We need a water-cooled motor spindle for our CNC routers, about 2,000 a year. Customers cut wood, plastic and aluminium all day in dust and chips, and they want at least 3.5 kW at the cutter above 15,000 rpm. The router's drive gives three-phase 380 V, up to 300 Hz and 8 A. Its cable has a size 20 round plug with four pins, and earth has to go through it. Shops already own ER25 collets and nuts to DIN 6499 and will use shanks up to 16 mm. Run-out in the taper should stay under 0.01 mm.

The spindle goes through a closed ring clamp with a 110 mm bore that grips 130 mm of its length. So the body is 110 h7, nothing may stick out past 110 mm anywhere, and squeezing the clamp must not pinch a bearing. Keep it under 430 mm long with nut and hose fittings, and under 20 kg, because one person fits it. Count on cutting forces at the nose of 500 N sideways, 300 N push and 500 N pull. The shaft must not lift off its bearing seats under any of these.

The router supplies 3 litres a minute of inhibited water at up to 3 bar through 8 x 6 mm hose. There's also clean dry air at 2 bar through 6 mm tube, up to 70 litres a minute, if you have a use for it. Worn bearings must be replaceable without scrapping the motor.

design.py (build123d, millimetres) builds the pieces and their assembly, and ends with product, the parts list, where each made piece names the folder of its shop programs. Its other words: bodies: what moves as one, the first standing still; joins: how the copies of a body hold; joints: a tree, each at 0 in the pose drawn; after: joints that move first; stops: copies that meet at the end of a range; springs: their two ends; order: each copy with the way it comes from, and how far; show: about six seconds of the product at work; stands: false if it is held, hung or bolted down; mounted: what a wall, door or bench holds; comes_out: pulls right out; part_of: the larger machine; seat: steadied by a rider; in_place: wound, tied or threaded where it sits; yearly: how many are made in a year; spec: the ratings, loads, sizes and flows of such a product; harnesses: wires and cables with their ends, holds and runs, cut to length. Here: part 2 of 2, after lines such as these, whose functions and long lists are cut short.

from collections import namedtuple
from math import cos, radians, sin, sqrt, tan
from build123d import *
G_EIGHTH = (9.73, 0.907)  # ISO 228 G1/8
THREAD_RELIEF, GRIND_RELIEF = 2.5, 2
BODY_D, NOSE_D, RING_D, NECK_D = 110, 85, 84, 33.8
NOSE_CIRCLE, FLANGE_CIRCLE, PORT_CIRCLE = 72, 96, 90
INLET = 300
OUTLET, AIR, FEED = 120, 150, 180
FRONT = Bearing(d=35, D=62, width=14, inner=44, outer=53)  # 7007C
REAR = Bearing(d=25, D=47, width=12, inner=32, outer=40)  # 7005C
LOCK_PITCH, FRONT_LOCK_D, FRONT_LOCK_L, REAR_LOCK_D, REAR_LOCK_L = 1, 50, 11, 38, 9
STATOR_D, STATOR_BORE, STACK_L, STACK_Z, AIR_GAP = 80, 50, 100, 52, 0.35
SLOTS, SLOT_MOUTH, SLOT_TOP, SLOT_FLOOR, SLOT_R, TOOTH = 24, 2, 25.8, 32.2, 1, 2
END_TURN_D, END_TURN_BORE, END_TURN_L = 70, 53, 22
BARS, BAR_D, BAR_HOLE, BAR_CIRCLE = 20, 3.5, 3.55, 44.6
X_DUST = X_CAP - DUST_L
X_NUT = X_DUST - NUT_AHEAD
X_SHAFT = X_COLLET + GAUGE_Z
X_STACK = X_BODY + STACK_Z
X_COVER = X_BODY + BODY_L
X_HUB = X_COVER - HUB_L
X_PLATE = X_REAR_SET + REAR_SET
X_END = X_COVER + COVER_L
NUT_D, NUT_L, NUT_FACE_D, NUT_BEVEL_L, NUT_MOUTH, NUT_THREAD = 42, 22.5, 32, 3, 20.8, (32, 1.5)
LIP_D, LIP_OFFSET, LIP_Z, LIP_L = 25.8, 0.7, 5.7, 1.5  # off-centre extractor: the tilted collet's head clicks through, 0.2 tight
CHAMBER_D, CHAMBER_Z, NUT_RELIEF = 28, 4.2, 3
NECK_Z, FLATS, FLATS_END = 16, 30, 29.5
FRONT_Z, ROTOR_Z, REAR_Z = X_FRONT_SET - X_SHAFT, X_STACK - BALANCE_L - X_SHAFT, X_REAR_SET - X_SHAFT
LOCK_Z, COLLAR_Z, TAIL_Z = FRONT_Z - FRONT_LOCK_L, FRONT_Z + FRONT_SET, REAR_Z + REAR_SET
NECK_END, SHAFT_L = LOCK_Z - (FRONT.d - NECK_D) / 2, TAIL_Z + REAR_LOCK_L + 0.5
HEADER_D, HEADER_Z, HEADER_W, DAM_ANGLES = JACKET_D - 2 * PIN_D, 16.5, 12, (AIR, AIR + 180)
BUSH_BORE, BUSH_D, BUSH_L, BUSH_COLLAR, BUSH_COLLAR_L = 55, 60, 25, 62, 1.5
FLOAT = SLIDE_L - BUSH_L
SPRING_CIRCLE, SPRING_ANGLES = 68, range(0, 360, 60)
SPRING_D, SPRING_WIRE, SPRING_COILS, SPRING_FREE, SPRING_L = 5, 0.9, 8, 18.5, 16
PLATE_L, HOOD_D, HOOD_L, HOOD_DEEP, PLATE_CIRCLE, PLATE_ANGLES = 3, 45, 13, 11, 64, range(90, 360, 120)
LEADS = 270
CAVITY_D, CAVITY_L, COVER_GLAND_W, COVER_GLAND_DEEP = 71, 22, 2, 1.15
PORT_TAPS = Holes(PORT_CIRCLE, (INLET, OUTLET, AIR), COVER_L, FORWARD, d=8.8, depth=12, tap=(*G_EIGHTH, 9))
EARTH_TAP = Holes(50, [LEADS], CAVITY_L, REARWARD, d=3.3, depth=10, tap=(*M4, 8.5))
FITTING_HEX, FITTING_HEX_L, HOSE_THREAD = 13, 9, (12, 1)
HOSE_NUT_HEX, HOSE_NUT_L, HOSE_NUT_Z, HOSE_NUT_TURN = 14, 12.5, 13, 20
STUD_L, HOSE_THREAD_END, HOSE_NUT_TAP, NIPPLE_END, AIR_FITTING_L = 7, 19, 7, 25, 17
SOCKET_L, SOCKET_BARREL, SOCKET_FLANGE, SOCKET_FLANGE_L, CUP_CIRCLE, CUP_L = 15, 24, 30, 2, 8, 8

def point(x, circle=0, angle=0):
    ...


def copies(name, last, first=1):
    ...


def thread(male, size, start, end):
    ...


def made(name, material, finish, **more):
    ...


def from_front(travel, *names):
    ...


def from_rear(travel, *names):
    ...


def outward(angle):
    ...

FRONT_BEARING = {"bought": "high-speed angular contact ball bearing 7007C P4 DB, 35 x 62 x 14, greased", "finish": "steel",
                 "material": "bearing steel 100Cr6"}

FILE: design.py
REAR_BEARING = {"bought": "angular contact ball bearing 7005C P4, 25 x 47 x 12, greased", "finish": "steel", "material": "bearing steel 100Cr6"}
BLACK, PLATED_BRASS = {"finish": "blackened steel"}, {"finish": "chrome", "material": "brass"}
FRONT_LOCK, REAR_LOCK = (FRONT.d, LOCK_PITCH), (REAR.d, LOCK_PITCH)

product = {
    "name": "Water-cooled CNC spindle motor, 110 mm, 4 kW",
    "yearly": 2000,
    "part_of": "CNC router",
    "stands": False,
    "mounted": ["Body-1"],
    "pieces": {
        **made("Body", "stainless steel 304", "stainless steel"),
        **made("Cooling jacket", "stainless steel 304", "stainless steel"),
        **made("Front housing", "stainless steel 430", "stainless steel"),
        **made("Bearing cap", "steel C45", "nickel"),
        **made("Dust cover", "steel C45", "nickel"),
        **made("Shaft", "alloy steel 42CrMo4", "steel", threads=[
            thread(True, NUT_THREAD, 0, NECK_Z - THREAD_RELIEF), thread(True, FRONT_LOCK, LOCK_Z, FRONT_Z - 2),
            thread(True, REAR_LOCK, TAIL_Z + 2, SHAFT_L)]),  # this one and its nut are cut left-handed
        **made("Front locknut", "alloy steel 42CrMo4", "blackened steel", threads=[thread(False, FRONT_LOCK, 0, FRONT_LOCK_L)]),
        **made("Rear locknut", "alloy steel 42CrMo4", "blackened steel", threads=[thread(False, REAR_LOCK, 0, REAR_LOCK_L)]),
        **made("Front inner spacer", "bearing steel 100Cr6", "steel"),
        **made("Front outer spacer", "bearing steel 100Cr6", "steel"),
        **made("Rear inner spacer", "bearing steel 100Cr6", "steel"),
        **made("Rear outer spacer", "bearing steel 100Cr6", "steel"),
        **made("Stator core", "electrical steel M270-35A", "steel"),
        **made("Slot liner", "aramid paper", "#e8dfc0 plastic"),
        **made("Slot wedge", "aramid paper", "#e8dfc0 plastic"),
        **made("Winding", "copper winding", "copper"),
        **made("Rotor core", "electrical steel M270-35A", "steel"),
        **made("Cage bar", "copper ETP", "copper"),
        **made("Cage ring", "copper ETP", "copper"),
        **made("Balance ring", "steel C45", "blackened steel"),
        **made("Rear housing", "stainless steel 304", "stainless steel"),
        **made("Rear seat", "alloy steel 42CrMo4", "steel"),
        **made("Spring plate", "steel C45", "nickel"),
        **made("Preload spring", "spring steel", "steel"),
        **made("Rear cover", "aluminium 6061-T6", "nickel"),
        **made("Slide bush", "bronze CuSn12", "bronze"),
        "Front bearing inner ring": FRONT_BEARING, "Front bearing outer ring": FRONT_BEARING,
        "Rear bearing inner ring": REAR_BEARING, "Rear bearing outer ring": REAR_BEARING,
        "Collet": {"bought": "collet DIN 6499 B ER25, 6 mm", "finish": "steel", "material": "spring steel"},
        "Collet nut": {"bought": "balanced clamping nut DIN 6499 ER25 UM", **BLACK, "material": "alloy steel 42CrMo4",
                       "threads": [thread(False, NUT_THREAD, LIP_Z + LIP_L + NUT_RELIEF, NUT_L)]},
        "Guide pin": {"bought": "ISO2338 3x12"},
        "Dowel": {"bought": "ISO2338 3x8", "material": "stainless steel 304"},
        "Dam": {"bought": "ISO2338 3x12", "material": "stainless steel 304"},
        "Nose screw": {"bought": "ISO4762 M4x20", **BLACK},
        "Flange screw": {"bought": "ISO4762 M5x16", **BLACK},
        "Cover screw": {"bought": "ISO4762 M5x25", **BLACK},
        "Plate screw": {"bought": "ISO4762 M3x8", **BLACK},
        "Socket screw": {"bought": "ISO4762 M3x8"},
        "Earth screw": {"bought": "ISO4762 M4x8"},
        "Earth washer": {"bought": "DIN137 M4"},
        "Flange plug": {"bought": "ISO4026 M6x6", **BLACK},
        "Flange O-ring": {"bought": "ORING 82x2", "material": "rubber NBR"},
        "Spigot O-ring": {"bought": "ORING 59x2", "material": "rubber NBR"},
        "Water O-ring": {"bought": "ORING 5.5x1.5", "material": "rubber NBR"},
        "Air O-ring": {"bought": "ORING 3.5x1.5", "material": "rubber NBR"},
        "Hub O-ring": {"bought": "ORING 77x2", "material": "rubber NBR"},
        "Cover O-ring": {"bought": "ORING 77x1.5", "material": "rubber NBR"},
        "Socket O-ring": {"bought": "ORING 21x1.5", "material": "rubber NBR"},
        "Water fitting": {"bought": "push-on fitting G1/8 with sealing thread, for 8 x 6 hose", **PLATED_BRASS, "threads": [
            thread(True, G_EIGHTH, 0, -STUD_L), thread(True, HOSE_THREAD, FITTING_HEX_L, HOSE_THREAD_END)]},
        "Hose nut": {"bought": "hose nut M12 x 1 for 8 x 6 hose", **PLATED_BRASS, "threads": [thread(False, HOSE_THREAD, 0, HOSE_NUT_TAP)]},
        "Air fitting": {"bought": "push-in fitting G1/8 with sealing thread, for 6 mm tube", **PLATED_BRASS,
                        "threads": [thread(True, G_EIGHTH, 0, -STUD_L)]},
        # Its barrel has an M24 x 1.5 thread for the plug on the router's cable
        "Power socket": {"bought": "round flange socket, size 20, 4 pins, 500 V 25 A", "finish": "chrome", "material": "zinc", "grams": 30},
    },
    "bodies": {
        "frame": ["Body-1"],
        "rotor": ["Shaft-1", "Rotor core-1", *copies("Cage bar", BARS), *copies("Cage ring", 2), *copies("Balance ring", 2),
                  "Front locknut-1", "Rear locknut-1", "Front inner spacer-1", "Rear inner spacer-1",
                  *copies("Front bearing inner ring", 2), *copies("Rear bearing inner ring", 2)],
        "seat": ["Rear seat-1", "Spring plate-1", "Rear outer spacer-1", *copies("Rear bearing outer ring", 2), *copies("Plate screw", 3)],
        "nut": ["Collet nut-1", "Collet-1"],  # the collet travels with the nut but stands still in the taper
    },
    "joins": [
        ["Body-1", "Cooling jacket-1", "press"],  # shrunk on hot
        ["Body-1", "Cooling jacket-1", "weld"],  # a TIG seam in the vee at each end, ground flush
        *[[name, "Cooling jacket-1", "weld"] for name in copies("Dam", 2)],  # tacked before the body goes on
        ["Stator core-1", "Cooling jacket-1", "press"],  # dropped into the hot jacket
        *[[name, other, "glue"] for name in copies("Slot liner", SLOTS) + copies("Slot wedge", SLOTS)
          for other in ("Stator core-1", "Winding-1")],  # varnish
        *[[bar, end, "braze"] for bar in copies("Cage bar", BARS) for end in copies("Cage ring", 2)],
        *[[name, "Shaft-1", "press"] for name in ("Rotor core-1", *copies("Balance ring", 2))],  # shrunk on hot
        *[[name, "Shaft-1", "press"] for name in copies("Front bearing inner ring", 2) + copies("Rear bearing inner ring", 2)],
        ["Slide bush-1", "Rear housing-1", "press"],
        ["Guide pin-1", "Rear housing-1", "press"],
        *[[*pair, "press"] for pair in zip(copies("Dowel", 4), ("Front housing-1", "Cooling jacket-1", "Cooling jacket-1", "Rear housing-1"))],
        *[[name, "Shaft-1", "glue"] for name in ("Front locknut-1", "Rear locknut-1")],  # thread locker
        *[[name, "Front housing-1", "glue"] for name in copies("Flange plug", 2)],  # thread locker
        *[[name, "Rear seat-1", "glue"] for name in copies("Plate screw", 3)],  # thread locker
        ["Collet-1", "Collet nut-1", "snap"],  # behind the lip, free to turn
    ],
    "joints": [
        {"name": "spindle", "type": "hinge", "on": "frame", "moves": "rotor", "at": point(0), "axis": [-1, 0, 0]},
        # From 0 the nut tightens up to 1060 degrees further, while the collet springs 1 mm shut on the shank
        {"name": "collet nut", "type": "screw", "on": "rotor", "moves": "nut", "at": point(X_SHAFT), "axis": [-1, 0, 0],
         "pitch": NUT_THREAD[1], "range": [0, 2520], "comes_out": True},
        # Only the seat floats. 0 is the cold shaft: the springs push the seat about 0.2 further back as it warms
        {"name": "float", "type": "slide", "on": "frame", "moves": "seat", "at": point(X_HUB), "axis": [1, 0, 0], "range": [-FLOAT, 0]},
    ],
    "stops": [{"joint": "collet nut", "at": 0, "between": ["Collet-1", "Shaft-1"]},
              {"joint": "float", "at": 0, "between": ["Rear bearing outer ring-1", "Rear bearing inner ring-1"]},
              {"joint": "float", "at": -FLOAT, "between": ["Rear seat-1", "Rear housing-1"]}],
    "springs": [{"copy": name, "from": ["frame", point(X_PLATE - SPRING_L, SPRING_CIRCLE, a)], "to": ["seat", point(X_PLATE, SPRING_CIRCLE, a)]}
                for name, a in zip(copies("Preload spring", 6), SPRING_ANGLES)],
    # Fuses and overload trip are in the frequency drive.
    "harnesses": [{
        "name": "Motor leads", "after": "Plate screw-1",  # drawn through the rear housing earlier, as it goes on
        "ends": {"coil": {"on": "Winding-1", "by": "lead", "at": point(X_STACK + STACK_L + END_TURN_L, END_TURN_D - 5, LEADS),
                          "out": [1, 0, 0], "row": outward(0), "pitch": 2},
                 "socket": {"on": "Power socket-1", "by": "solder", "at": point(X_END - CUP_L), "out": [-1, 0, 0],  # each cup sleeved
                            "pins": {str(n + 1): point(X_END - CUP_L, CUP_CIRCLE, 90 * n) for n in range(3)}}},
        # The sleeved leads lie free in the housing's hole, so that it slides off them.
        "runs": [{"via": ["coil", 174, *[point(X_HUB + z, SPRING_CIRCLE, LEADS) for z in (0, BUSH_L)],
                          *[point(X_PLATE + HOOD_L + 2, 60, a) for a in (235, 190, 145, 100)], "socket"], "cover": "sleeve"}],
        "wires": [[phase, f"coil.{n}", f"socket.{n}", f"1 mm2 PTFE 600 V {colour}", 8]
                  for n, phase, colour in ((1, "U", "brown"), (2, "V", "black"), (3, "W", "grey"))],
    }, {
        "name": "Earth lead", "after": "Earth screw-1",
        "ends": {"pin 4": {"on": "Power socket-1", "by": "solder", "at": point(X_END - CUP_L, CUP_CIRCLE, LEADS), "out": [-1, 0, 0]},
                 "stud": {"on": "Earth screw-1", "by": "ring M4", "at": point(X_COVER + CAVITY_L, EARTH_TAP.circle, LEADS),
                          "out": outward(20), "row": [-1, 0, 0]}},
        "runs": [["pin 4", 80, *[point(X_COVER + CAVITY_L - 3, 50, a) for a in (20, 325)], "stud"]],
        "wires": [["PE", "pin 4.1", "stud.1", "1 mm2 PTFE 600 V green-yellow"]],
    }],
    "order": [
        {"put": ["Cooling jacket-1"]},
        *[{"put": [name], "from": outward(a), "travel": 10} for name, a in zip(copies("Dam", 2), DAM_ANGLES)],
        from_rear(220, "Body-1"),
        {"group": "stator", "steps": [
            {"put": ["Stator core-1"]}, from_rear(110, *copies("Slot liner", SLOTS)),
            from_rear(110, *copies("Slot wedge", SLOTS)),  # the inserter draws wedges and coils in together
            {"put": ["Winding-1"], "in_place": "wound"}]},
        from_rear(190, "@stator"),  # the body gets its last grinding only after this
        {"group": "cage", "steps": [
            {"put": ["Rotor core-1"]}, from_rear(120, *copies("Cage bar", BARS)), from_front(15, "Cage ring-1"), from_rear(15, "Cage ring-2")]},
        {"group": "front housing", "steps": [
            {"put": ["Front housing-1"]}, from_front(15, "Dowel-1", "Air O-ring-1"),
            from_rear(25, "Flange O-ring-1", *copies("Spigot O-ring", 2), "Air O-ring-2")]},
        {"group": "cartridge", "steps": [
            {"put": ["Shaft-1"]}, from_rear(195, "Balance ring-1"), from_rear(185, "@cage"), from_rear(80, "Balance ring-2"),
            from_front(105, "Front bearing inner ring-2", "Front bearing outer ring-2"),  # warmed, onto the balanced rotor
            from_front(90, "Front inner spacer-1", "Front outer spacer-1"),
            from_front(75, "Front bearing inner ring-1", "Front bearing outer ring-1"),
            from_front(55, "Front locknut-1"), from_rear(290, "@front housing"),
            from_front(55, "Bearing cap-1"), from_front(50, "Dust cover-1"), from_front(30, *copies("Nose screw", 4))]},
        from_front(10, "Dowel-2"), from_rear(10, "Dowel-3"),
        from_front(230, "@cartridge"),
        from_front(70, *copies("Flange screw", 4), *copies("Flange plug", 2)),
        {"group": "rear housing", "steps": [
            {"put": ["Rear housing-1"]}, from_front(30, "Slide bush-1"), from_rear(35, "Guide pin-1", "Dowel-4"),
            from_front(40, *copies("Water O-ring", 2), "Air O-ring-3", "Hub O-ring-1")]},
        from_rear(45, "@rear housing"),
        from_rear(25, *copies("Flange screw", 8, 5)),
        from_rear(50, "Rear seat-1"),
        from_rear(45, "Rear bearing inner ring-1", "Rear bearing outer ring-1"),
        from_rear(35, "Rear inner spacer-1", "Rear outer spacer-1"),
        from_rear(30, "Rear bearing inner ring-2", "Rear bearing outer ring-2"),
        from_rear(35, "Rear locknut-1", *copies("Preload spring", 6)),
        from_rear(20, "Spring plate-1"),
        from_rear(25, *copies("Plate screw", 3)),
        from_rear(15, *copies("Water O-ring", 4, 3), "Air O-ring-4", "Cover O-ring-1"),
        {"group": "cover", "steps": [
            {"put": ["Rear cover-1"]}, from_front(35, "Earth washer-1"), from_front(35, "Earth screw-1")]},
        from_rear(20, "@cover"),
        from_rear(35, *copies("Cover screw", 4), "Socket O-ring-1"),
        from_rear(15, "Power socket-1"),  # soldered outside, to the leads drawn through the cover
        from_rear(25, *copies("Socket screw", 4), *copies("Water fitting", 2), "Air fitting-1"),
        from_rear(15, *copies("Hose nut", 2)),
        {"group": "collet", "steps": [{"put": ["Collet nut-1"]}, from_rear(25, "Collet-1")]},  # tilted in under the lip
        from_front(30, "@collet"),
    ],
    "show": [
        {"move": {"collet nut": 2520}, "seconds": 1.5},
        {"move": {"collet nut": 0}, "seconds": 1.5},
        {"move": {"spindle": 1800}, "seconds": 3, "steady": True},
    ],
    "spec": {
        "volts": 380, "watts": 4000, "size": [X_END + HOSE_NUT_Z + HOSE_NUT_L - X_NUT, BODY_D, BODY_D], "grams": 17500,
        "mates": [["Shaft-1", "ER25 chuck"], ["Collet-1", "ER25 collet"], ["Collet nut-1", "ER25 nut"],
                  ["Shaft-1", "shaft seat 7007"], ["Front housing-1", "housing seat 7007"],
                  ["Shaft-1", "shaft seat 7005"], ["Rear seat-1", "housing seat 7005"],
                  *[["Rear cover-1", "G1/8 port", point(X_END, PORT_CIRCLE, a), [1, 0, 0]] for a in PORT_TAPS.angles],
                  ["Air fitting-1", "push-in 6"], ["Body-1", "spindle clamp 110"]],
        "work": [{"drive": "spindle", "by": "motor", "out": "spindle", "travel": 360, "newtons": 2120, "rated": 2120}],
        "loads": [{"on": "Shaft-1", "newtons": 500, "way": [0, 1, 0], "at": point(X_SHAFT)},
                  {"on": "Shaft-1", "newtons": 300, "way": [1, 0, 0], "at": point(X_SHAFT)},
                  {"on": "Shaft-1", "newtons": 500, "way": [-1, 0, 0], "at": point(X_SHAFT)},
                  {"joint": "spindle", "newton_metres": 2.12}, {"in": "Body-1", "bar": 3}],
        "flows": [{"of": "water", "bar": 3, "in": point(X_END + 20, PORT_CIRCLE, INLET),
                   "out": point(X_END + 20, PORT_CIRCLE, OUTLET), "bore": 5},
                  {"of": "air", "bar": 2, "in": point(X_END + 10, PORT_CIRCLE, AIR), "out": point(X_DUST + 1, NECK_D + 0.3)}],
    },
}
